**Robot vacuum with two spinning mop pads**

**Who it is for**
- We supply finished robots to a large appliance maker, which sells them with a station it already builds.
- It buys 30,000 a year and reopens the price every year.
- Factory cost: at most €150 in the first year, then 3% less each year.

**Size and mass**
- Passes under furniture 95 mm above the floor.
- Turns on the spot within a 380 mm circle, bristles aside.
- At most 4.2 kg, for carrying in one hand.

**Cleaning**
- 4.5 hours on a charge at the quiet setting.
- At least 4,500 Pa sealed suction.
- Holds 250 ml of dust and 70 ml of water.
- Presses the two pads down with at least 8 N together.
- Keeps wet pads clear of carpet with 10 mm pile.

**Driving**
- 0.25 m/s or more, and forwards over 18 mm sills.
- Stops at stairs.
- Maps rooms in the dark, scanning at least 180 degrees ahead.
- Survives a foot on the lid, 200 N.

**Fits the existing station**
- Two charging contacts at 20 V, 64.5 mm apart and 73 mm high, at the rear.
- Dust suction on a field 40 x 27 mm, centred 54 mm high, 43 degrees to the right of the rear centre line.
- Washing wells for two 130 mm pads, with centres 132 mm apart and 83.5 mm behind the robot's centre.
- A water nipple from below, 124 mm behind the centre and 2 mm left.

**Use and care**
- Homes with hair, grit and wet floors.
- The owner empties it and clears hair without tools.
- Household appliance safety to IEC 60335-1 and 60335-2-2.

## Design

**What the station leaves free**

The station fixes the pads, contacts, dust field and water inlet. A pad's far edge lies √(66² + 83.5²) + 65 = 171 mm from the centre, so the turning circle is at least 343 mm. The body is round, about 164 mm in radius.

A dust bin behind the pads would be easy to reach. But the pads end 148.5 mm back, and a 55.5 mm well behind them would need a 408 mm circle. The bin therefore stands across the middle, between the brush and the mop drives. The battery lies in front, the fan and tank behind.

**A scanner below the roof**

A scanner on the roof sees all round, but its head is 15 mm tall. The mop motors' terminals already reach 79.5 mm, which puts the lid at 86 mm, and a turret would make 101 mm. The scanner therefore sits inside, well forward, and looks through a slit in the bumper between 68 and 76 mm. It spans 210 degrees. Two deck posts each shade about 10 degrees, and the slit's own posts stand in those shadows.

**One gear train, four times**

The price talks argue for few different parts. Both wheels and both mops use the same size of brushed motor and the same 55:1 train. The robot's 22 moulded gears come in eight shapes. Acetal always meets nylon, except at the brass motor pinions.

- **Mops:** 5 N on a pad, at a friction of 1 and a mean radius of 43 mm, needs 0.22 N m. The motor's 0.007 N m times 55 is 0.39 N m, and about 0.28 N m remains after losses. One motor for both pads would need 0.43 N m, hence another motor size.
- **Wheels:** with the pads down, each carries an estimated 7 N. At a friction of 0.8 it slips at 7 x 0.8 x 0.034 = 0.19 N m, and the drive gives 0.3 N m. With the pads lifted it may carry half the robot, 18 N, and slips at 0.49 N m; that takes part of the drive's 0.8 N m peak, for short climbs.
- **Main brush:** its module, estimated at 0.28 kg, rests on the blades. That takes 2.7 x 0.8 x 0.018 = 0.04 N m, and a 6.5:1 train gives 0.05 N m.
- **Side brush:** if each of three tufts drags 0.1 N at 81 mm, it needs 0.024 N m and has 0.044 N m.

The outputs run in two sealed ball bearings each. The gear cases are glass-filled nylon.

**Pads that press, float and rise**

Lifting the whole mop drive fails, because its motor has only 1.5 mm left under the deck. Instead a hexagonal stainless spindle slides through each hollow output gear. A spring presses it down with 4.3 N, and its weight makes that 5 N.

If the hexagon carried the torque at about 3 mm radius, the forces would add up to some 70 N. At a friction of 0.1 that would hold the pad against its spring. A cross pin in a slotted driver works at 7.7 mm instead: 29 N. A plain pin would still rub with about 3 N, so its ends run on small ball bearings, which leave an estimated 0.6 N.

One yoke raises both spindles by 13 mm. At the top the springs and pads pull with 2 x (7.6 + 0.7) = 17 N, and the small lead-screw motor gives 22 N. For mopping the yoke sinks 2 mm further and lets the pads follow the floor.

**Wheels that reach down but must not lift the body**

Each gear case is also the swing arm, 66 mm from pivot to axle, and drops 28 mm. Its spring pulls 12.8 N on a 34 mm lever, which gives about 6.5 N at the wheel. That is only 7% under the wheel's estimated mopping load, before the arm's own weight. The wheel loads must be weighed and the spring matched to them, or it could raise the body off its stops. A foot's load passes from the lid through a deck prop and the wheel frame to a stop right above the axle.

For sills, the bumper's lower edge stands at 23 mm. The belly, bottom cover and caster have ramps, and runners lead the edge under the brush.

**Brush, air and water**

The brush frame floats 2 mm down and 6 mm up on two posts, so its blades follow hard floor and carpet. Air goes through the bin, mesh, foam and a pleated filter to a bought 5,000 Pa fan, and leaves through the rear vents. Rubber flaps keep the dust in when the bin is lifted out. The air stream lifts the one at the inlet, and the station's suction opens the one to the dust port.

The pump feeds a nozzle over each pad, and the water drips through holes in the disc. The refill valve sits where the gap between the pads is 31 mm wide.

**Mouldings for 30,000 a year**

This volume pays for injection moulds, so brackets, bosses and guides are moulded in. Walls are about 2 mm, draft is mostly 0.6 degrees and tall bosses are cored. I estimate the shell at 1.15 kg; with 3 mm walls the robot would reach 4.3 kg, over the limit.

Chassis, deck and bottom cover surround the battery and board, so they are flame-rated PC-ABS. The white outer skins are plain PC-ABS, and the windows, rear panel and bin are polycarbonate. Flat seals are die-cut, and the arms' pivot pins and the caster's stem are cold-headed.

The lid's magnet sockets sit in slots that point at the centre. Shrinkage then moves them along the slots, and the lid stays centred.

**Power and leads**

Running for 4.5 hours takes eight 18650 cells of 2.9 Ah: 14.4 V x 5.8 Ah = 84 Wh. Four would last half as long. Bumper switches, cliff sensors and motor currents stop the drives.

Leads pass through forks on both sides of the bin, with slack at everything that moves. The 20 V lead has the only plug of its kind. Pump, keys and dock receiver have plugs with different pin counts, so they cannot be swapped.

**Assembly and service**

The gearboxes are built first. The side brush drive, wheel modules, brush frame, air duct and mop drives go into the chassis from above, followed by the water parts, fan, scanner and board. Then come the rear wall, bumper and deck. The key lead has a loop, so it can be plugged in with the deck beside the robot. Battery, bottom cover, roller and pads go in from below.

The lid lifts off its magnets and the bin lifts out. The brush guard unclips and the roller drops free. The side brush snaps onto its drive and pulls off by hand. The battery's cover needs a screwdriver.

**Check against the brief**

The model below still lacks a caster that comes out by hand; this and the open points below hold up its release.

- **Cost and yearly reduction:** not costed; a priced parts list must show €150 and the yearly 3% before release. Shared motors and gears serve it.
- **Height:** met, 86 of 95 mm.
- **Turning circle:** met, 343 of 380 mm, over the pads.
- **Mass:** met on the estimate of 3.7 kg, against 4.2 kg.
- **Running time:** not shown yet. 84 Wh at the estimated 17 W gives 4.9 hours, only 9% over 4.5; the 17 W is to be measured. Above 83.5 / 4.5 = 18.6 W it needs a larger pack. Cheaper 2.6 Ah cells of the same size would hold 75 Wh and last 4.4 hours, a slight miss.
- **Suction:** the fan is rated at 5,000 Pa; leakage is to be tested.
- **Dust and water:** met, about 300 ml and 79 ml against 250 and 70.
- **Pad force:** met at rest, 10 N on a flat floor and 9 N in a 2 mm dip. Slot friction while spinning is to be tested. With plain cross pins it would be 0.1 x 43 / 7.7 = 0.56 of a pad's force and could leave 9 / 1.56 = 5.8 N in the dip, a miss. On their ball bearings, at an estimated 0.02, it is 0.11 and leaves 9 / 1.11 = 8.1 N, a margin of 1% on a guess. If the test shows under 8 N, the mop springs must be stronger, within the lift's 22 N.
- **Carpet:** to be tested. The pads rise 13 mm, but the spindle's play can tilt an edge down by about 2 mm, which leaves 1 mm over 10 mm pile.
- **Speed:** met, 0.3 m/s against 0.25.
- **Sills:** to be tested. The bumper clears them by 5 mm and ramps lift the front, but the raised pads at 13 mm and the rear skids at 16 mm must drag over the edge. If they catch, both must stand higher. Reversing over a sill is not provided for.
- **Stairs:** to be tested. The front sensors lead the trailing caster roller by 26 mm against an estimated 21 mm stop, but by only 14 mm just after reversing, until the caster has swung round. There it could fall. After reversing or turning on the spot the controller must therefore keep to 0.15 m/s until then, which would cut the stop to 10.5 mm or less; this rule has yet to be programmed, and the distance is to be measured.
- **Scanning:** missed at a standstill. The slit spans 210 degrees, but the shadows leave 180 - 2 x 10 = 160 ahead. The posts must leave the beam, or the buyer be asked whether mapping on the move may fill the gaps.
- **Foot on the lid, hair, grit and wet floors, and safety standards:** to be tested.
- **Station:** positions met within 1 mm (dust field at 42.7 degrees, water inlet 124.4 mm back, the rest as asked); docking is to be tested.
- **Emptying and clearing hair:** met for the bin and main brush. The side brush pulls off by hand; its holding force is to be tested. Missed for the caster, which does not come off from outside. Its stem and the roller with its axle must snap in and pull out by hand. A catch that lets the stem turn and a seat that keeps the axle from wandering sideways have to be worked out, and their holding forces tested.

Four weak spots stay open. The brush frame could cock on its two posts; a push at one end must be worked out, and the sleeves lengthened if it jams. The mop springs swing between about 460 and 810 MPa, so fatigue needs a life test, and thicker wire if they break. The bumper strip is doubtful under a hard push; its 2 mm tabs and hooks must be calculated, and thickened if too weak. Pressing on a motor pinion takes an estimated 1.2 kN, so the shaft's tail must stand on an anvil.

design.py (build123d, millimetres) builds the pieces and their assembly, and ends with product, the parts list, where each made piece names the folder of its shop programs. Its other words: bodies: what moves as one, the first standing still; joins: how the copies of a body hold; joints: a tree, each at 0 in the pose drawn; stops: copies that meet at the end of a range; couples: gears, screws, belts and cables; followers: pushed along until they touch; rolls: how it runs on the floor; springs: their two ends; cables: drawn only; order: each copy with the way it comes from, and how far; show: about six seconds of the product at work; along: threaded on before the wire is fixed; bends: pressed aside as the other moves; limbs: a latch, tab or flap that bends as part of its piece; yearly: how many are made in a year; spec: the ratings, loads, sizes and flows of such a product; drives: what moves each axis. Part 1 of 5:

FILE: design.py
"""Forward is +y and the robot's right is +x. Azimuths count from +x toward +y. The large mouldings are built where they stand."""

import math

from build123d import *


# ---- Moulding
WALL = 2
DRAFT = 0.6  # degrees
LEAN = math.tan(math.radians(DRAFT))
SCREW, SMALL = 2.9, 2.2  # thread-forming screws
PILOT = {SCREW: 2.3, SMALL: 1.75}
CLEAR = {SCREW: 3.2, SMALL: 2.5}
BOSS = {SCREW: 6, SMALL: 4.6}
TIGHT = 0.03  # press fits

# ---- Body and lid
R, TOP = 164, 86
SKIN = 2.2  # rear wall and bumper
LID_Z, LID_FRONT_R = 83.5, 154.6
LID_NOTCH = (-11.5, -1)  # where the lid steps in for the bumper: y at the outer and at the inner corner
KEY_Y, KEY_X, KEY_D = 69.5, 16.4, 14
KEY_PLAY, KEY_FLANGE_Z = 0.3, 79.5  # the play keeps the tolerances from pressing the switch
BEZEL_L, BEZEL_W = 56, 22
MAGNET_D, MAGNET_Z = 6, 81.5
LID_MAGNETS = [(95, 100), (-95, 100), (50, -145), (-50, -145)]
LID_SLOT = 1.4  # the lid's sockets sit in slots this much longer than wide; they point at the body's centre, so the lid stays centred however it shrinks

# ---- Rear wall
REAR_Z, REAR_TOP, REAR_END_Y = 27, 83.3, -11
PANEL_X, PANEL_Z = 62.5, 57
CONTACT_Z, INSERT_H = 73, 13
DOCK_WINDOW_X, HOLDER_X = 16.7, (19.5, 47.8)
CONTACT_X, CONTACT_L, CONTACT_W, CONTACT_T, CONTACT_LEG = 32.3, 17.6, 5, 0.4, 3.6
CONTACT_AZIMUTH = math.degrees(math.asin(CONTACT_X / R)) - 90
VENT_PITCH, VENT_COLUMNS, VENT_ROWS = 5, 17, (34, 38.5, 43, 47.5)  # columns to each side of the middle one
VENT_OPEN, VENT_FADE = 11, 15  # beyond these columns the holes are blind, then smaller
PORT_AZIMUTH, PORT_W, PORT_H, PORT_Z = -47.3, 40, 27, 54
SPEAKER_AZIMUTH, SPEAKER_Z = -18, 55.3
SPEAKER_COLUMNS, SPEAKER_ROWS, SPEAKER_PITCH = 5, 3, (3.6, 5)  # along the wall, and upward
WALL_BOSS_R, WALL_BOSS_AZIMUTHS = 156, (-9, -57, -123, -171)

# ---- Bumper
BUMPER_R, BUMPER_Y, BUMPER_END_Y = 165.2, 2, 3  # its centre stands ahead of the body's
SEAM_Z, STRIP_Z, STRIP_R = 33, 23, 166.5
RIM_R, RIM_Z = 155.2, 81  # inner edge and underside of the dished rim
SLIT_Z, SLIT_AZIMUTH, SLIT_POST_X, SLIT_POST_W = (68, 76), 25, 58.5, 3
LASER_WINDOW = (65, 16, 48, 5)  # width, height, height of its middle, corner
LENS_X = 22
WALL_WINDOW, WALL_WINDOW_AZIMUTH = (32.5, 12, 52, 4), 17
BUMP = 4  # travel
GUIDE_POST, STOP_POST = (66.5, 133.8), (147.5, 24)  # slots ride on the front pair; hooks rest behind the rear pair, and are free sideways
BUMPER_POSTS = [(side * x, y) for x, y in (GUIDE_POST, STOP_POST) for side in (1, -1)]
BUMPER_HEAD_D = 12  # washer heads on the posts hold the strip down
BUMP_TURN = BUMP / 2 / STOP_POST[0]  # radians: a hit on one flank rocks it about the other flank's hook
BUMP_ASIDE = BUMP_TURN * (GUIDE_POST[1] - STOP_POST[1])
BUFFER_AZIMUTHS, BUFFER_TOP = (30, 38, 46, 71, 109, 134, 142, 150), 60  # ribs on which it bottoms
STRIP_BOSS_R, STRIP_BOSS_AZIMUTHS, STRIP_BOSS_TOP = 159.4, (19, 56, 124, 161), 42
SPRING_X, SPRING_Z, SPRING_Y = 36, 61, (143, 158)  # return springs
FLAG_X, FLAG_Z, FLAG_TIP_Y = 93, 47, 114.4  # a flag cuts its beam after 2.2; rocking moves the near one 3.3 and the far one 0.7

# ---- Chassis, deck and bottom cover, all
FLOOR_Z, STEP_Y, REAR_FLOOR_R = 11, -16, 161
FLOOR_TOP, REAR_FLOOR_TOP = FLOOR_Z + WALL, REAR_Z + WALL
BELLY_R, TUB_R, TUB_SHOULDER, TUB_TOP, TUB_FRONT_TOP = 146, 157.2, 21, 80.5, 66  # the belly's ramp starts above a step of 20
DECK_Z, DECK_TOP, DECK_FRONT_R, DECK_REAR_R, DECK_SEAT = 81, 83.3, 149.6, 161.4, 78.3
DECK_POSTS = [(SPRING_X, 138), (-SPRING_X, 138), (78, 72), (-88, 76), (138, -72), (-138, -72), (66, -140), (-66, -140)]
DECK_RIMS = [(DECK_FRONT_R, 3, 2, 68), (DECK_FRONT_R, 3, 110, 68), (DECK_FRONT_R, 3, 79, 22), (DECK_REAR_R, 3, -60, 54), (DECK_REAR_R, 3, -174, 54)]  # radius, depth, azimuth, sweep
COVER_Z, COVER_R, COVER_REAR_Y = 9, 144, 39.5
RUNNER_X, RUNNER_Y, RUNNER_Z = (25, 62), (41, 62), 4  # they lead a step's edge under the brush guard
COVER_SCREWS = [(95, 50), (-95, 50), (40, 104), (-40, 104), (-102, 88)]
BAY, BAY_TOP = (-79, 48, 60, 93), 53.3  # battery bay, outside
LEAD_BAY = (-78, 80, -50, 101)  # holds the pack's plug, and a loop of lead that lets the pack come out first
PACK = (132, 38, 38)  # 18650 cells, two in line and two by two
# Cliff sensors: place, azimuth and seat. The front pair leads the caster's roller by 26, the next the tyres by 65; it stops in 21 from 0.3 m/s
CLIFFS = [((side * x, y), 90 + side * (azimuth - 90), seat) for x, y, azimuth, seat in ((25.3, 147.8, 80, 20), (121, 65, 90, FLOOR_TOP), (138, -49, -20, REAR_FLOOR_TOP)) for side in (1, -1)]
CLIFF, CLIFF_WINDOW, CLIFF_PLUG = (14, 8, 9), (11, 5), 3
CARPET_AT, CARPET_D = (-68, 113), 14
LUG_AT, LUG_D, LUG_Z = (16, -151), 12, 16  # the two skids under the rear rim

# ---- Electrics
BOARD, BOARD_TAB, BOARD_Z, BOARD_T, BOARD_CORNER = (-80, 36, 70, 86), (-36, 19, 12), 60, 1.6, 2  # the tab (x0, y0, x1) carries the charger
BOARD_SCREWS = [(-72, 53), (-8, 53), (53, 53), (-72, 81.5), (-14, 81.5), (53, 81.5)]
COUPLER_AT, COUPLER, COUPLER_Z = (-59, 94.2), (10, 7), (36, 60.5)  # Micro-Fit, three by two
SPREADER, SPREADER_Z, SPREADER_T = (-80, 44.5, 48, 70.5), 56, 2  # under the motor bridges, and 3 clear of every socket's solder tails
SPREADER_RESTS = [(-60, 66), (30, 66), (30, 53)]
SPREADER_HOLES = [at for at in BOARD_SCREWS if at[0] < SPREADER[2] and at[1] < SPREADER[3]]
GAP_PAD, GAP_PADS = (50, 25, 2.3), [(-42, 57.5), (21.5, 57.5)]
CABLE_GUIDES, GUIDE_SLOT = [(-94.3, -24, 60), (-94.3, -55, 58), (111.5, -52, 70)], (8, 9)  # place and floor of the slot; its width and depth
SOCKET_PITCH, SOCKET_H, REAR_ROW, FRONT_ROW = 2, 8, 40.5, 82  # JST PH
SOCKETS = {name: (ways, x, REAR_ROW) for name, ways, x in (("left wheel", 7, -69.5), ("brush", 2, -57.5), ("left mop", 2, -50.5), ("pump", 2, -43.5), ("lift", 8, -30.5), ("receiver", 5, -6.5),
                                                          ("keys", 4, 4.5), ("speaker", 3, 14.5), ("fan", 6, 26.5), ("right mop", 2, 37.5), ("right wheel", 7, 49.5), ("side", 2, 61.5))}
SOCKETS |= {name: (ways, x, FRONT_ROW) for name, ways, x in (("left sensors", 15, -52.5), ("lidar", 4, -4.5), ("lasers", 4, 8), ("right sensors", 15, 32))}
FINE_SOCKETS, FINE_SOCKET_PITCH, FINE_SOCKET_H = ("pump", "keys", "receiver"), 1.5, 5.6  # JST ZH, each with its own pin count, so that these leads can't be swapped with others
DOCK_SOCKET, DOCK_SOCKET_PITCH, DOCK_SOCKET_H = (-16.5, REAR_ROW), 2.5, 9.8  # JST XH, the only one, so that the 20 V lead fits nowhere else
PACK_SOCKET, PACK_PITCH, PACK_PEG, PACK_PLUG_L = (-27.5, 77), 3, 4.32, 16.5  # Micro-Fit, three by two, lying: the middle of its front pins; from there to its peg and to the plug's back
KEY_BOARD_Z, KEY_BOARD, KEY_BOARD_SCREW_X, KEY_SOCKET_Y = 73, (-35, KEY_Y - 10, 35, KEY_Y + 10), 30, KEY_Y - 3.7
LIDAR_AT, LIDAR_Z = (0, 112), 54
LIDAR_SCREWS = [(28, 101), (-28, 101), (29, 121), (-29, 121)]
LASER_Y, LASER_Z, LASER_SCREWS = 141, 41, [(13, 135), (-13, 135)]
EYE_EAR = 9.5  # optical switches: from the slot to the screw
BUMP_EYE_Y, LIFT_EYE = 112.2, (-15.5, -88, 74.8)

# ---- Gearing. A toothing is (teeth, module, profile shift).
PINION, FINE_PINION, COARSE_PINION = (12, 0.6, 0.25), (14, 0.6, 0.25), (12, 0.8, 0.3)
FIRST_WHEEL, SECOND_WHEEL, THIRD_WHEEL, OUTPUT_WHEEL = (28, 0.6, -0.25), (34, 0.6, -0.25), (43, 0.6, -0.25), (38, 0.8, -0.3)  # each clears the next one's pinion
IDLER_WHEEL, BRUSH_WHEEL = (38, 0.6, -0.25), (32, 0.6, 0.25)
BACKLASH = 0.07  # taken off each tooth
GEAR_Z, GEAR_L, GEAR_FACE, OUTPUT_FACE = 3, 9.5, 3.5, 5.3  # heights count from the motor's seat into the case
CASE_DEPTH, CASE_WALL, CASE_PLAY, COVER_T, MOTOR_ROOM = 13.3, 1.7, 0.7, 1.8, 10.8
NEAR_SEAT, FAR_SEAT, LIP = 2, 13, 1.3  # where the two output bearings begin, and the lip behind each
AXLE_D, AXLE_L, AXLE_Z, HEX_NOSE = 2, 16, 0.8, 6.5  # the axles stand between two blind holes
MOTOR_D, MOTOR_SHAFT, MOTOR_SCREW = 27.7, 2.3, 8
MOTOR_L = {"Wheel": 32.6, "Mop": 32.6, "Side": 28, "Brush": 37.8}
BEARINGS = {"684": (4, 9, 4, 5.6), "688": (8, 16, 5, 10.6), "6800": (10, 19, 5, 12.9), "6802": (15, 24, 5, 17.9)}  # bore, outside, width, inner ring
# Each train, from its output to its motor: the meshes (driven, driver), the heading from axle to axle, the compound gears
# (piece, turned over), the bearings in case and cover, and the screws that close it.
FOUR_STAGES = dict(meshes=[(OUTPUT_WHEEL, COARSE_PINION), (THIRD_WHEEL, FINE_PINION), (SECOND_WHEEL, FINE_PINION), (FIRST_WHEEL, PINION)],
                   gears=[("Third gear", False), ("Second gear", True), ("First gear", False)])  # 55 to 1
TRAINS = {
    "Wheel": dict(FOUR_STAGES, headings=(-12, 42, -19, 59), bearings=("688", "684"), screws=[(-19.2, 0), (19, 22), (33.7, -16.2)]),
    "Mop": dict(FOUR_STAGES, headings=(18, -36, 25, -48), bearings=("6800", "6802"), screws=[(-18.2, 6), (27.6, 21), (60, -18.8)]),
    "Side": dict(meshes=[(OUTPUT_WHEEL, COARSE_PINION), (THIRD_WHEEL, FINE_PINION), (SECOND_WHEEL, PINION)], gears=[("Third gear", True), ("Second gear", False)],  # 28 to 1
                 headings=(-168, -130, -171), bearings=("684", "688"), screws=[(-12.7, -25.5), (-26.4, 11.1), (-54.2, -10.3)]),
    "Brush": dict(meshes=[(BRUSH_WHEEL, IDLER_WHEEL), (IDLER_WHEEL, FINE_PINION), (SECOND_WHEEL, PINION)], gears=[("Idler", True), ("Second gear", False)],  # 6.5 to 1
                  headings=(-28, 18, 57), bearings=("688", "684"), screws=[(20, 17), (39, -18), (2, -17.6)]),
}

# ---- Drive wheels. The right one; the left is its mirror image.
ARM_X, WHEEL_R, TYRE_W, RIM_OUT = 124, 34, 16, 29
TREAD_BLOCKS, TREAD_DEPTH = 24, 2
WHEEL_WEB = (-13, -11)
PIVOT, PIVOT_D, EYE_L, DROP = (66, 32), 5, 10, 25  # (y, z) of the pivot; the arm's swing in degrees
PIVOT_PLAY, END_PLAY = 0.15, 0.2  # the pin is fast in the arm and turns in the frame's boss, 20 long: the tyre's rear strays 0.7 of its 1.5
SLEEVE_D, SLEEVE_L = 31.4, 22
HORN_PEG, FRAME_PEG, PEG_D, ARM_SPRING_X = (68, 66), (-28, 64.5), 3.4, 131.8  # over the pivot, the spring keeps its lever through the whole drop
HORN_TOP, HOOD_RIB_Y, DECK_PROP_D = 69.9, 43, 10  # the top stop stands over the axle and under a prop of the deck, so that a foot on the lid goes straight to the wheel
FRAME_X, HOOD_X, HOOD_REAR_Y, HOOD_Z, HOOD_T = 103.5, 142, -37, 71, 2.6
FRAME_FEET = [(119, 76.5, 37.2), (118, -43, 38), (146.5, -32, HOOD_Z), (146.8, 38, HOOD_Z)]  # screw and the middle of its flange
SWITCH_PITCH, SWITCH_PLUNGER, SWITCH_FREE, SWITCH_PRESS = 6.5, -1.5, 7, 1.4  # it switches at 0.7, and bears 2

# ---- Caster
CASTER_AT, CASTER_WELL_D, CASTER_ROOF, CASTER_BOSS_TOP = (0, 128), 40, 27, 37
TRAIL, CASTER_R, CASTER_W, FORK_FOOT, SKID_Z, STEM_D, STEM_Z = 6, 10, 12, 12.8, 3.5, 4, 23.5

# ---- Main brush
ROLLER_AT, ROLLER_R, ROLLER_L, TUBE_D, BLADES, BLADE_TWIST = (11.5, 13), 18, 156, 16, 6, -45
TUBE_AF = 11  # its hexagonal bore takes the caps' torque
BLOCK, BLOCK_X = 20, ROLLER_L / 2 + 1.8
BRUSH_CASE_X, BRUSH_END_X, HOUSING_R, HOUSING_Z = -84, 95.4, 22, 7.5
THROAT, THROAT_TOP, THROAT_WINDOW = (-22, -2.5, 46, 15.5), 58, (44, 55)
FLOAT, FLOAT_POSTS, FLOAT_SLEEVE_TOP = 6, [(-50, 42), (70, 42)], 38  # long enough not to cock on their posts
SAG = 2  # the frame can sink this far below the height at which its blades touch a flat floor; its weight bends them by about 1
CLIP_X, CLIP_W, CLIP_Z, CLIP_RAMP = (-25, 48), 8, 19, 0.7  # the guard pulls off over the barbs' ramps with about 20 N

# ---- Side brush
SIDE_AT, SIDE_Z, SIDE_ARMS, SIDE_HEADING, SIDE_REACH, SIDE_ARM_L = (101, 89.5), 35.1, 3, -26, 81, 34
SIDE_EARS = [(66, 80.5), (42.5, 120), (90, 68.5)]

# ---- Mops. The right one; the left is its mirror image.
MOP_AT, PAD_R, PILE_R, PAD_PLY, PAD_TUFTS, DISC_R = (66, -83.5), 65, 62.5, 4, 56, 59.5
DISC_Z, BUTTON_D, MOP_MAGNET_H = 2 * PAD_PLY, 28, 3
MOP_Z, MOP_EARS = 43.6, [(51.5, -100.5), (80, -111), (112, -59)]
LIFT, SPINDLE_AF, SPINDLE_Z, CLIP_GROOVE, CLIP_T = 13, 6, (9.5, 65.4), 5, 0.7
SINK = 2  # to mop, the yoke goes this much lower and frees the spindles, so that the floor takes the springs' force
# The pad's torque goes from the gear's nose through a slotted driver to the ball bearings on a cross pin, 7.7 from the axis, so that the spindle slides under load: its
# friction is about a ninth of the pad's force, and would be half of it on a plain pin. The hexagon has more play, and only guides it and keeps the pin in line while it is lifted
DRIVER_D, DRIVER_TOP, NOSE_AF, NOSE_L, CROSS_PIN_D, CROSS_PIN_Z = 18, 58, 8.6, 3, 2.5, 53  # a wider driver's pin would catch the lift motor's lead as it rises
PIN_BEARING = (2, 5, 2.3)  # bore, outside, width
MOP_CLIP_Z, MOP_SEAT = 16.2, 3.5  # the spring's lower seat above the floor, its upper one in the gear
LIFT_AT, LIFT_Z, LIFT_GUIDE_X, YOKE_Z, YOKE_H = (0, -77), 54.5, 11, 60.4, 7
YOKE_FOOT, LIFT_NUT_H, GUIDE_PIN_DEPTH = YOKE_Z - SINK, 6, 7

# ---- Air and water
WELL, WELL_Z, BIN_GAP, BIN_END_GAP, BIN_WALL = (-85, -65, 102, -9.5), 29.5, 1.5, 0.6, 1.6
BIN_FLOOR = WELL_Z + WALL + BIN_WALL
INLET, OUTLET, DUMP = (-19, 45.5, 43, 58), (16, 35.5, 41, 48), (80.2, 50.5, 94.2, 65.5)  # windows: x0, z0, x1, z1
POCKET, POCKET_Y, POCKET_WINDOW = (74, 34, 92, DUMP[3]), -50, (74, OUTLET[1], *DUMP[2:])  # it leads from the bin's floor up to the emptying window; its seat; its gasket
DUMP_HOLE, DUMP_FLAP, DUMP_FLAP_Z = (76, 38, 90, 50.5), (16.8, 17.6, 1.5), 43.2
GASKET_W, GASKET_T = 3.5, 2
FILTER, FILTER_DEPTH, FILTER_GAP = (-38, BIN_FLOOR, 62, 77.8), 13, 1.35  # its gasket is squeezed to the gap
CATCH_X, CATCH_W, CATCH_Z, SKIRT_Z = (-50, 70), 8, (78.1, 79.6), 77.9  # the bin lid's four catches
INLET_FLAP, INLET_FLAP_Z = (66, 19, 0.5), 53
FAN_AT, FAN_Z, FAN_EAR_R, FAN_EAR_AZIMUTHS, FAN_EAR_Z = (25, -118), 53.7, 35.5, (20, 135, -50), 57
DUCT_TOP, EXHAUST_X, EXHAUST_Y, DUCT_FRONT_Y = 51.5, 58, -131, -65.9
DUCT_SCREWS = [(12, -92), (-53.5, -135.5), (53.5, -135.5)]
HOOD = (-40, -153.4, -8, -130.6)
DUST_X, DUST_FRONT_Y, DUST_BEND_Y, DUST_W, DUST_Z, DUST_EARS = 87.2, -66.2, -95, 18.4, (48.5, 67.5), [(106.5, -97), (82, -111)]
TANK_CORNERS, TANK_Z, TANK_TOP = [(-16, -101), (-110, -101), (-110, -105), (-89, -125), (-16, -125)], 46.5, 80.3
TANK_EARS, TANK_OUT, TANK_IN, TANK_VENT = [(-38, -92.5), (-77, -134.5)], (-70, -109.5), (-24, -122.5), (-24, -109)
TANK_FLOOR_T, SPIGOT_D, SPIGOT_L, LEVEL_AT = 1.6, 3.2, 5.5, (-92, 63)  # the barbs' seats and length; (x, z) of the level sensor
RELIEF_AT, RELIEF_D, DRAIN_TOP = (-92, -116), 4, 43  # a full tank overflows here, down a drain into the station's tray
VALVE_AT, VALVE_D, VALVE_BARB_Z = (-2, -124.4), 9, 31.6  # the station reaches it from below, between the pads
VALVE_SCREWS, VALVE_EAR_Z, VALVE_HEADING = [(-1, -116.3), (-8, -118)], 35, 175  # its ear takes the station's push
PUMP_AT, PUMP_Z, PUMP_EAR = (-36, -111.5), 35, 11
NOZZLE_AT, NOZZLE_Z, NOZZLE_HEADINGS, BARB_D = (74, -121), 35, (0, -20), 2.5


# ======== Outlines and features

def polar(r, azimuth, about=(0, 0)):
    return about[0] + r * math.cos(math.radians(azimuth)), about[1] + r * math.sin(math.radians(azimuth))


def swung(point, about, angle):
    return polar(math.dist(point, about), math.degrees(math.atan2(point[1] - about[1], point[0] - about[0])) + angle, about)


def both(points):
    """The points and their mirror images on the left."""
    return [(side * p[0], *p[1:]) for side in (1, -1) for p in points]


# An outline is a list of circles (x, y, r) and stands for the band that is stretched round them.
def dot(at, d):
    return [(at[0], at[1], d / 2)]


def bar(a, b, width):
    return dot(a, width) + dot(b, width)


def rect(x0, y0, x1, y1, r=1):
    return [(x, y, r) for x in (x0 + r, x1 - r) for y in (y0 + r, y1 - r)]


def plate(width, height, y=0, r=1):
    return rect(-width / 2, y - height / 2, width / 2, y + height / 2, r)


def grown(circles, by):
    return [(x, y, r + by) for x, y, r in circles]


def outline(circles):
    """The arcs and common tangents round the circles."""
    angle = 0.01
    here = max(circles, key=lambda c: c[0] * math.cos(angle) + c[1] * math.sin(angle) + c[2])
    tangents = []
    while True:
        turns = [(round((math.atan2(c[1] - here[1], c[0] - here[0]) - math.acos((here[2] - c[2]) / d) - angle) % math.tau, 9), -d, c)
                 for c in circles if (d := math.dist(c[:2], here[:2])) > abs(here[2] - c[2]) + 1e-9]
        if not turns:
            return Wire.make_circle(here[2], Plane((here[0], here[1], 0)))
        turn, _, following = min(turns)
        if (angle := angle + turn) > math.tau + 0.01:
            break
        tangents.append((here, following, angle))
        here = following
    on = lambda c, a: (c[0] + c[2] * math.cos(a), c[1] + c[2] * math.sin(a))
    edges = []
    for (first, second, a), (_, _, b) in zip(tangents, tangents[1:] + tangents[:1]):
        edges += [Edge.make_line(on(first, a), on(second, a)), Edge.make_three_point_arc(on(second, a), on(second, a + (b - a) % math.tau / 2), on(second, b))]
    return Wire(edges)


def prism(circles, z0, z1, draft=DRAFT, on=Plane.XY):
    """The outline extruded from z0 to z1, narrowing by the draft (a negative one widens it)."""
    less = abs(z1 - z0) * math.tan(math.radians(draft))
    start = outline(circles).moved(Pos(0, 0, z0))
    if not draft:
        return on.location * Solid.extrude(Face(start), (0, 0, z1 - z0))
    if len(circles) == 1:
        (x, y, r), = circles
        return on.location * Solid.make_cone(r, r - less, abs(z1 - z0), Plane((x, y, z0), x_dir=(1, 0, 0), z_dir=(0, 0, z1 - z0)))
    return on.location * Solid.make_loft([start, outline(grown(circles, -less)).moved(Pos(0, 0, z1))], ruled=True)


def rod(at, d, z0, z1, on=Plane.XY):
    return prism(dot(at, d), z0, z1, 0, on)


def slab(corners, z0, z1, on=Plane.XY):
    return on.location * Solid.extrude(Face(Wire.make_polygon([(x, y, z0) for x, y in corners])), (0, 0, z1 - z0))


def block(x0, y0, z0, x1, y1, z1):
    return slab([(x0, y0), (x1, y0), (x1, y1), (x0, y1)], z0, z1)


def hexagon(across, z0, z1, draft=0):
    ends = ((across, z0), (across - 2 * abs(z1 - z0) * math.tan(math.radians(draft)), z1))
    return Solid.make_loft([Wire.make_polygon([(*polar(size / math.sqrt(3), 60 * k), z) for k in range(6)]) for size, z in ends], ruled=True)


def turned(profile, start=0, sweep=360, at=(0, 0)):
    """A profile of (r, z) revolved about an upright axis."""
    return Pos(*at) * Rot(0, 0, start) * Solid.revolve(Face(Wire.make_polygon([(r, 0, z) for r, z in profile])), sweep, Axis.Z)


def cut(*solids):
    add(list(solids), mode=Mode.SUBTRACT)


def facing(azimuth):
    """The upright plane through the body's centre whose normal points outward at this azimuth."""
    return Plane((0, 0, 0), x_dir=(*polar(1, azimuth + 90), 0), z_dir=(*polar(1, azimuth), 0))


def rear_r(z):
    return R - (REAR_TOP - z) * LEAN


def bumper_r(z):
    return BUMPER_R - (z - SEAM_Z) * LEAN


def within(radius, depth):
    """All that lies deeper than this under a drafted skin."""
    return turned([(0, 0), (radius(0) - depth, 0), (radius(100) - depth, 100), (0, 100)], start=90)


def patch(radius, circles, outer, inner):
    """The part of a skin, between two depths, that an outline covers as seen from -y."""
    return (within(radius, outer) & prism(circles, 120, 170, 0, Plane.XZ)) - within(radius, inner)


def lead_in(at, d, z, way, size=0.3):
    """The chamfer at the mouth of a hole that runs from z along way (1 or -1)."""
    return prism(dot(at, d + 2 * size + 0.2), z - way * 0.1, z + way * (size + 0.1), 45)


def pilot(at, screw, mouth, end):
    """The drafted hole in which a screw forms its thread."""
    return prism(dot(at, PILOT[screw]), mouth, end)


def pillars(stands, room):
    """Screw bosses (place, foot, top, screw) within a room. Tall ones are cored from below."""
    tall = lambda foot, top: top - foot > 16
    down = lambda foot: FLOOR_Z if foot < REAR_Z else foot - 1
    solids = [(prism(dot(at, BOSS[s] + 1.4 * tall(foot, top)), top, down(foot), -DRAFT), foot) for at, foot, top, s in stands]
    add([solid & room if foot < REAR_Z else solid for solid, foot in solids])
    cut(*[prism(dot(at, BOSS[s] - 1.6), top - 10, down(foot) - 2, -DRAFT) for at, foot, top, s in stands if tall(foot, top)])
    cut(*[pilot(at, s, top, top - 10 if tall(foot, top) else foot) for at, foot, top, s in stands])


def floor_under(at):
    """The height of the chassis' floor at a place."""
    ramp = max(math.hypot(*at) + 3 - BELLY_R, 0) * (TUB_SHOULDER - FLOOR_Z) / (TUB_R - BELLY_R)
    return REAR_FLOOR_TOP if at[1] < STEP_Y else FLOOR_TOP + ramp


# ======== Gear trains

def tip_r(toothing):
    teeth, module, shift = toothing
    return module * (teeth / 2 + 1 + shift)


def gear_outline(toothing):
    """Involute teeth of 20 degrees, each flank as an arc; the first tooth lies on +x."""
    teeth, module, shift = toothing
    pressure, pitch_r = math.radians(20), teeth * module / 2
    base, root, tip = pitch_r * math.cos(pressure), pitch_r - module * (1.25 - shift), tip_r(toothing)
    involute = lambda r: math.sqrt((r / base) ** 2 - 1) - math.acos(base / r) if r > base else 0
    half = lambda r: math.degrees((module * (math.pi / 2 + 2 * shift * math.tan(pressure)) - BACKLASH) / 2 / pitch_r + involute(pitch_r) - involute(r))
    edges, middle = [], (pitch_r + tip) / 2 if teeth < 20 else pitch_r
    for k in range(teeth):
        a = 360 * k / teeth
        flank = lambda side: [polar(r, a + side * half(r)) for r in (root, middle, tip)]
        edges += [Edge.make_three_point_arc(*flank(-1)), Edge.make_line(flank(-1)[2], flank(1)[2]), Edge.make_three_point_arc(*flank(1)[::-1]),
                  Edge.make_line(flank(1)[0], polar(root, a + 360 / teeth - half(root)))]
    return Face(Wire(edges))


def toothed(toothing, z0, z1):
    return Solid.extrude(gear_outline(toothing).moved(Pos(0, 0, z0)), (0, 0, z1 - z0))


def axes(train):
    """The places of a train's axles in its case, from the output to the motor."""
    found = [(0, 0)]
    for (driven, driver), heading in zip(TRAINS[train]["meshes"], TRAINS[train]["headings"]):
        found.append(polar((driven[0] + driver[0]) * driven[1] / 2, heading, found[-1]))
    return found


def phases(train):
    """How far each gear is turned so that its teeth stand in its neighbour's gaps."""
    found = [0]
    for (driven, driver), heading in zip(TRAINS[train]["meshes"], TRAINS[train]["headings"]):
        found.append(heading + 180 - (180 - driven[0] * (heading - found[-1])) / driver[0])
    return found


def gear_room(train):
    radii = [tip_r(driven) + CASE_PLAY for driven, _ in TRAINS[train]["meshes"]] + [MOTOR_ROOM]
    return [(*at, r) for at, r in zip(axes(train), radii)]


def case_outline(train):
    return grown(gear_room(train), CASE_WALL)


def motor_screws(train):
    return [polar(MOTOR_SCREW, TRAINS[train]["headings"][-1] + turn, axes(train)[-1]) for turn in (90, -90)]


def from_above(at, origin):
    """A place of the robot as a case sees it that hangs upside down at origin."""
    return at[0] - origin[0], origin[1] - at[1]


def in_arm(point):
    """A (y, z) of the robot as the wheel arm sees it."""
    return point[0], point[1] - WHEEL_R


WHEEL_MOTOR = (axes("Wheel")[-1][0], axes("Wheel")[-1][1] + WHEEL_R)
MOTOR_DROPPED = swung(WHEEL_MOTOR, PIVOT, DROP)
DROP_SWITCH = (MOTOR_DROPPED[0] - SWITCH_PLUNGER, MOTOR_DROPPED[1] - SLEEVE_D / 2 - SWITCH_FREE + SWITCH_PRESS)
PACK_AT = ((BAY[0] + BAY[2]) / 2, (BAY[1] + BAY[3]) / 2)
FAN_EARS = [polar(FAN_EAR_R, a, FAN_AT) for a in FAN_EAR_AZIMUTHS]
WALL_BOSSES = [polar(WALL_BOSS_R, a) for a in WALL_BOSS_AZIMUTHS]
STRIP_BOSSES = [polar(STRIP_BOSS_R, a) for a in STRIP_BOSS_AZIMUTHS]
PUMP_SCREWS = [(PUMP_AT[0], PUMP_AT[1] + side * PUMP_EAR) for side in (1, -1)]
BUMP_EYE_SCREWS = both([(FLAG_X + EYE_EAR, BUMP_EYE_Y)])
LIFT_EYE_SCREW = (LIFT_EYE[0] - EYE_EAR, LIFT_EYE[1])
LIFT_GUIDES = both([(LIFT_GUIDE_X, LIFT_AT[1])])
KEYS = both([(KEY_X, KEY_Y)])
KEY_BOARD_SCREWS = both([(KEY_BOARD_SCREW_X, KEY_Y)])


def flange_t(x):
    """The thickness of the wheel frame's drafted flanges at x."""
    return HOOD_T - 2 * (x - FRAME_X) * LEAN


# ======== The skin

def key_oval(less=0):
    return bar((-(BEZEL_L - BEZEL_W) / 2, KEY_Y), ((BEZEL_L - BEZEL_W) / 2, KEY_Y), BEZEL_W - 2 * less)


def make_lid():
    outer, inner = [(math.sqrt(r * r - y * y), y) for r, y in zip((R, LID_FRONT_R), LID_NOTCH)]
    with BuildPart() as lid:
        with BuildSketch(Plane.XY.offset(LID_Z)):
            with BuildLine():
                ThreePointArc(outer, (0, -R), (-outer[0], outer[1]))
                Line((-outer[0], outer[1]), (-inner[0], inner[1]))
                ThreePointArc((-inner[0], inner[1]), (0, LID_FRONT_R + BUMPER_Y), inner)
                Line(inner, outer)
            make_face()
        extrude(amount=TOP - LID_Z)
        fillet(lid.edges().group_by(Axis.Z)[-1], 1.2)
        cut(prism(key_oval(-0.25), LID_Z, TOP, 0))
        add([rod(at, MAGNET_D + 2.8, MAGNET_Z, LID_Z) for at in LID_MAGNETS])  # magnet sockets, which also locate the lid
        cut(*[rod(at, MAGNET_D + 0.1, MAGNET_Z, LID_Z) for at in LID_MAGNETS])
    return lid.part


def make_key_bezel():
    with BuildPart() as bezel:
        add(prism(key_oval(), DECK_TOP, TOP, 1))
        cut(prism(bar(*KEYS, KEY_D + 0.5), DECK_TOP, TOP, -1))
        chamfer(bezel.edges().group_by(Axis.Z)[-1], 0.5)
    return bezel.part


def make_key_strip():
    with BuildPart() as strip:
        with BuildSketch(Plane.XY.offset(DECK_TOP)):
            with Locations((0, KEY_Y)):
                Rectangle(2 * KEY_X - 7, KEY_D + 0.2)
            with Locations(*KEYS):
                Circle(KEY_D / 2 + 0.25, mode=Mode.SUBTRACT)
        extrude(amount=TOP - DECK_TOP - 0.2)
        cut(prism(bar((-3.2, KEY_Y), (3.2, KEY_Y), 1.1), TOP - 0.7, TOP, 0))  # the status light's slit
        add(prism(bar((-3, KEY_Y), (3, KEY_Y), 2), DECK_TOP, DECK_Z - 1, 1))  # light guide
    return strip.part


def make_key():
    stem = KEY_BOARD_Z + BOARD_T + TACT_SWITCH_H
    with BuildPart() as key:
        add(prism(dot((0, 0), KEY_D), DECK_Z - KEY_PLAY, TOP - 0.2, 1))
        fillet(key.edges().group_by(Axis.Z)[-1], 0.5)
        add(rod((0, 0), KEY_D + 2.4, KEY_FLANGE_Z, DECK_Z - KEY_PLAY))  # the flange keeps it under the deck
        cut(prism(dot((0, 0), KEY_D - 2.8), KEY_FLANGE_Z, TOP - 1.7, 1))
        add(prism(dot((0, 0), 2.4), stem, TOP - 1.5, -1))
    return key.part


def panel_outline(more=0):
    return grown(rect(-PANEL_X, PANEL_Z, PANEL_X, TOP + 5, 2.5), more)


def make_rear_wall():
    vents = [(k * VENT_PITCH, z, abs(k)) for k in range(-VENT_COLUMNS, VENT_COLUMNS + 1) for z in VENT_ROWS]
    speaker_holes = [(at.position.X, at.position.Y) for at in GridLocations(*SPEAKER_PITCH, SPEAKER_COLUMNS, SPEAKER_ROWS).local_locations]
    with BuildPart() as wall:
        add(turned([(rear_r(REAR_Z) - SKIN, REAR_Z), (rear_r(REAR_Z) - 0.5, REAR_Z), (rear_r(REAR_Z + 0.5), REAR_Z + 0.5), (R, REAR_TOP), (R - SKIN, REAR_TOP)], 180, 180))
        cut(slab([(REAR_END_Y - (REAR_TOP - 20) * LEAN, 20), (10, 20), (10, 90), (REAR_END_Y + (90 - REAR_TOP) * LEAN, 90)], -170, 170, Plane.YZ))
        add([prism(dot(at, BOSS[SCREW]), REAR_FLOOR_TOP, 38) for at in WALL_BOSSES])  # screwed up through the chassis
        add([prism(bar(polar(WALL_BOSS_R + 2.2, a), polar(R - SKIN - 0.6, a), 1.5), REAR_FLOOR_TOP, 37) for a in WALL_BOSS_AZIMUTHS])
        cut(*[pilot(at, SCREW, REAR_FLOOR_TOP, 38) for at in WALL_BOSSES])
        cut(prism(panel_outline(0.1), 140, 170, 0, Plane.XZ), prism(plate(PORT_W + 0.2, PORT_H + 0.2, PORT_Z, 2), 158, 170, 0, facing(PORT_AZIMUTH)))
        depth = lambda x, z: math.sqrt(rear_r(z) ** 2 - x * x)
        cut(*[rod((x, z), 2.6, 145, 170, Plane.XZ) if k <= VENT_OPEN else rod((x, z), 2.2 if k <= VENT_FADE else 1.7, depth(abs(x) + 1, z) - 0.6, 170, Plane.XZ) for x, z, k in vents])
        cut(*[rod((polar(R, SPEAKER_AZIMUTH + math.degrees(along / R))[1], SPEAKER_Z + up), 1.5, 145, 170, Plane.YZ) for along, up in speaker_holes])
    return wall.part


def dock_window_outline(more=0):
    return grown(plate(2 * DOCK_WINDOW_X, INSERT_H - 0.6, CONTACT_Z, 3.5), more)


def holder_outline(more=0, side=1):
    x0, x1 = sorted(side * x for x in HOLDER_X)
    return grown(rect(x0, CONTACT_Z - INSERT_H / 2, x1, CONTACT_Z + INSERT_H / 2, 3), more)


def make_rear_panel():
    with BuildPart() as panel:
        add(patch(rear_r, panel_outline(), 0, SKIN + 0.05))
        add(patch(rear_r, rect(-PANEL_X - 2.5, PANEL_Z - 2.5, PANEL_X + 2.5, TUB_TOP, 2), SKIN + 0.05, SKIN + 1.3) - prism(panel_outline(-2), 120, 170, 0, Plane.XZ))  # flange
        cut(slab([(-170, REAR_TOP - 0.2), (-140, REAR_TOP + 0.1), (-140, 100), (-170, 100)], -70, 70, Plane.YZ))
        cut(*[prism(o, 140, 170, 0, Plane.XZ) for o in (dock_window_outline(0.1), holder_outline(0.1), holder_outline(0.1, -1))])
    return panel.part


def glaze(radius, circles, behind=SKIN + 0.05, flange=1.6):
    """A pane that lies flush in its opening, with a flange behind the skin."""
    add(patch(radius, circles, 0.1, behind))
    add(patch(radius, grown(circles, flange), behind, behind + 1.1))


def make_dock_window():
    with BuildPart() as window:
        glaze(rear_r, dock_window_outline(), SKIN + 0.1, 1.1)
    return window.part


def holder_r(z):
    return rear_r(CONTACT_Z)


def make_contact_holder():
    slot = (CONTACT_X - CONTACT_L / 2 - 0.4, CONTACT_X + CONTACT_L / 2 + 2.2)  # open beyond the contact's outer end
    half = CONTACT_W / 2 + 0.04
    with BuildPart() as holder:
        glaze(holder_r, holder_outline(), SKIN + 0.15, 1.1)
        cut(slab([(slot[0], CONTACT_Z - half), (slot[1], CONTACT_Z - half), (slot[1], CONTACT_Z + half), (slot[0], CONTACT_Z + half)], 140, 170, Plane.XZ))
        seat = slab([(-11, CONTACT_Z - 1.3), (7.5, CONTACT_Z - 1.3), (7.5, CONTACT_Z + 1.3), (-11, CONTACT_Z + 1.3)], R - 3, R - 0.3 - CONTACT_T, facing(CONTACT_AZIMUTH))
        add(seat & block(slot[0] - 0.5, -170, 0, CONTACT_X + 5, 0, TOP))  # the contact's seat
    return holder.part


def make_contact():
    """A channel; its face lies on z = 0."""
    with BuildPart() as contact:
        with BuildSketch(Plane.YZ):
            with Locations((0, -CONTACT_LEG)):
                RectangleRounded(CONTACT_W, 2 * CONTACT_LEG, 2 * CONTACT_T)
                RectangleRounded(CONTACT_W - 2 * CONTACT_T, 2 * (CONTACT_LEG - CONTACT_T), CONTACT_T, mode=Mode.SUBTRACT)
            Rectangle(CONTACT_W + 1, 2 * CONTACT_LEG, mode=Mode.INTERSECT)
        extrude(amount=CONTACT_L / 2, both=True)
    return contact.part


FLAP = (24, 20.6, 1.5)  # width, height, thickness
FLAP_Z, FLAP_SEAT, PORT_SEAT = 55.9, R - 2.1, R - 4.6
DUMP_Z = (DUMP[1] + DUMP[3]) / 2


def make_dust_port():
    with BuildPart() as port:
        glaze(rear_r, plate(PORT_W, PORT_H, PORT_Z, 1.9))
        add(prism(plate(23, 21.6, DUMP_Z, 3), PORT_SEAT + 1.4, PORT_SEAT, 3, Plane.XZ))  # a flat seat for the duct's gasket
        cut(prism(plate(FLAP[0] + 0.3, FLAP[1] + 0.3, FLAP_Z, 1), FLAP_SEAT, 170, 0, Plane.XZ), prism(plate(15, 12.5, FLAP_Z + 0.3, 2), 150, 170, 0, Plane.XZ))
    return port.part


def make_port_flap():
    with BuildPart() as flap:
        with BuildSketch():
            RectangleRounded(*FLAP[:2], 1)
        extrude(amount=FLAP[2])
    return flap.part


def slit():
    """The lidar's slit, which flares outward, less its two posts."""
    (low, high), half = SLIT_Z, SLIT_POST_W / 2
    band = turned([(BUMPER_R - 5, low + 0.4), (BUMPER_R + 2, low - 0.2), (BUMPER_R + 2, high + 0.2), (BUMPER_R - 5, high - 0.4)], SLIT_AZIMUTH, 180 - 2 * SLIT_AZIMUTH)
    return band - [slab([(x - half - 0.2, 140), (x + half + 0.2, 140), (x + half - 0.2, 165), (x - half + 0.2, 165)], low - 1, high + 1) for x in (SLIT_POST_X, -SLIT_POST_X)]


def bumper_ends():
    y = BUMPER_END_Y - BUMPER_Y
    return slab([(y - (SEAM_Z - 10) * LEAN, 10), (y + (90 - SEAM_Z) * LEAN, 90), (-10, 90), (-10, 10)], -170, 170, Plane.YZ)


def wall_window_outline(more=0):
    """As seen from the right."""
    return [(x + polar(BUMPER_R, WALL_WINDOW_AZIMUTH)[1], z, r + more) for x, z, r in plate(*WALL_WINDOW)]


def bumper_inside():
    return [(RIM_R, RIM_Z + 0.25), (bumper_r(RIM_Z) - SKIN, RIM_Z - 0.6), (BUMPER_R - SKIN, SEAM_Z)]


def make_bumper():
    ahead, crest = facing(90), bumper_r(TOP - 1)  # the plane's x runs to the left
    seat, tip = SPRING_Y[1] - BUMPER_Y, FLAG_TIP_Y - BUMPER_Y
    with BuildPart() as bumper:
        with BuildSketch(Plane.XZ):
            with BuildLine():
                Polyline((RIM_R, RIM_Z + 1.7), *bumper_inside(), (BUMPER_R, SEAM_Z), (crest, TOP - 1))
                RadiusArc((crest, TOP - 1), (crest - 1.1, TOP), -1.1)
                Line((crest - 1.1, TOP), (crest - 2.4, TOP - 0.05))
                ThreePointArc((crest - 2.4, TOP - 0.05), (crest - 4.8, LID_Z - 0.3), (RIM_R, RIM_Z + 1.7))  # the rim is dished so that it slips under the lid
            make_face()
        revolve(axis=Axis.Z, revolution_arc=180)
        cut(bumper_ends(), slit())
        cut(prism(grown(plate(*LASER_WINDOW), 0.1), 150, 170, 0, ahead), prism(wall_window_outline(0.1), 140, 170, 0, facing(0)))
        # Bosses for the strip, seats and pegs for the springs, flags for the switches, all
        add([prism(dot(at, BOSS[SMALL] + 0.3), STRIP_BOSS_TOP, SEAM_Z) for at in STRIP_BOSSES])
        add([prism(bar(polar(STRIP_BOSS_R + 1.8, a), polar(BUMPER_R - SKIN, a), 1.5), STRIP_BOSS_TOP, SEAM_Z) for a in STRIP_BOSS_AZIMUTHS])
        cut(*[pilot(at, SMALL, SEAM_Z, STRIP_BOSS_TOP - 1.5) for at in STRIP_BOSSES])
        inside = within(bumper_r, 1)
        for side in (1, -1):
            add([prism(dot((side * SPRING_X, SPRING_Z), 4.8), seat, BUMPER_R, -1, ahead) & inside, prism(dot((side * SPRING_X, SPRING_Z), 3.3), seat, seat - 6, 1, ahead),
                 prism(bar((side * FLAG_X, FLAG_Z - 1.7), (side * FLAG_X, FLAG_Z + 1.7), 1.4), tip, 140, -DRAFT, ahead) & inside])
    return bumper.part


def make_bumper_strip():
    low = SEAM_Z - WALL
    guides, stops = [both([(x, y - BUMPER_Y)]) for x, y in (GUIDE_POST, STOP_POST)]
    with BuildPart() as strip:
        add(turned([(BUMPER_R - SKIN, SEAM_Z), (BUMPER_R - SKIN, low), (STRIP_R - 2.3, low), (STRIP_R - 2.15, STRIP_Z), (STRIP_R - 0.8, STRIP_Z), (STRIP_R, STRIP_Z + 0.8), (STRIP_R - 0.15, SEAM_Z - 0.8), (STRIP_R - 1, SEAM_Z)], 0, 180))
        cut(bumper_ends())
        # Ears for the bumper's screws, slotted tabs for the front posts, and hooks for the rear ones
        inside = rod((0, 0), 2 * BUMPER_R - 3, low, SEAM_Z)
        add([prism(bar(polar(STRIP_BOSS_R, a), polar(BUMPER_R, a), 5.6), low, SEAM_Z, 0) & inside for a in STRIP_BOSS_AZIMUTHS])
        add([prism(bar((x, y), (x, y + BUMP), 10.2) + dot((x * 1.1, y * 1.1 + BUMP), 12), low, SEAM_Z, 0) & inside for x, y in guides])
        for side, (x, y) in zip((1, -1), stops):
            add(prism(dot((x - side * BUMP_ASIDE, y - 4.4), 4.6) + dot((x + side * 6, y + BUMP), 4) + dot((x * 1.1, y + BUMP), 16), low, SEAM_Z, 0) & inside)
            cut(prism([(x + side * u, y + v, 2) for u in (-6, 1.2 + BUMP_ASIDE) for v in (-0.85, 16)], low, SEAM_Z, 0))
        cut(*[prism(bar((x, y + 0.2), (x, y + BUMP + 0.1), 6.1), low, SEAM_Z, 0) for x, y in guides], *[rod(at, CLEAR[SMALL], low, SEAM_Z) for at in STRIP_BOSSES])
    return strip.part


def make_laser_window():
    w, h, z, r = LASER_WINDOW
    with BuildPart() as window:
        glaze(bumper_r, plate(w, h, z, r))
        cut(*[rod((x, z), 9, 150, 170, Plane.XZ) - within(bumper_r, 0.6) for x in (LENS_X, -LENS_X)])  # polished fields for the two lasers
    return window.part


def make_wall_window():
    with BuildPart() as window:
        glaze(bumper_r, wall_window_outline())
    return window.part


# ======== Chassis, deck and bottom cover

def cliff_outline(at, azimuth, size):
    return [(*polar(math.hypot(x, y), math.degrees(math.atan2(y, x)) + azimuth + 90, at), r) for x, y, r in plate(*size[:2], 0, 1.5)]


def mop_opening(side):
    """The mop drive's cover lies in the rear floor."""
    laid = lambda circles: [(side * (MOP_AT[0] + x), MOP_AT[1] - y, r + 0.4) for x, y, r in circles]
    return [laid(case_outline("Mop"))] + [laid(dot(at, BOSS[SMALL] + 0.6)) for at in TRAINS["Mop"]["screws"]]


def tub_r(z):
    return TUB_R - (z - TUB_SHOULDER) * LEAN


def rim_notch(start, end, z):
    """A notch in the chassis' rim between two azimuths, from z up."""
    a, b = [polar(TUB_R - 1, azimuth) for azimuth in (start, end)]
    inward, outward = [lambda p, k=k: (p[0] * k, p[1] * k) for k in (0.97, 1.06)]
    return prism([(*p, 1) for p in (inward(a), inward(b), outward(a), outward(b))], z, TOP, -1.2)


def pack_ribs():
    """Round ribs in the bay steady the battery."""
    (x, y), (length, width, _) = PACK_AT, PACK
    return [(x + u, y + side * (width / 2 + 1.3)) for side in (1, -1) for u in (-35, 35)] + [(x + side * (length / 2 + 1.3), y) for side in (1, -1)]


def wheel_openings():
    laid = lambda circles, side: [(side * x, y, r) for x, y, r in circles]
    return [prism(laid(circles, side), FLOOR_Z - 1, REAR_FLOOR_TOP + 0.5, -DRAFT) for side in (1, -1)
            for circles in (rect(FRAME_X + WALL - 0.1, HOOD_REAR_Y + 1.8, ARM_X + 1, 39, 2), rect(ARM_X - 2, -23.5, HOOD_X + 0.9, 12, 2) + rect(ARM_X - 2, 0, HOOD_X, 57, 2))]
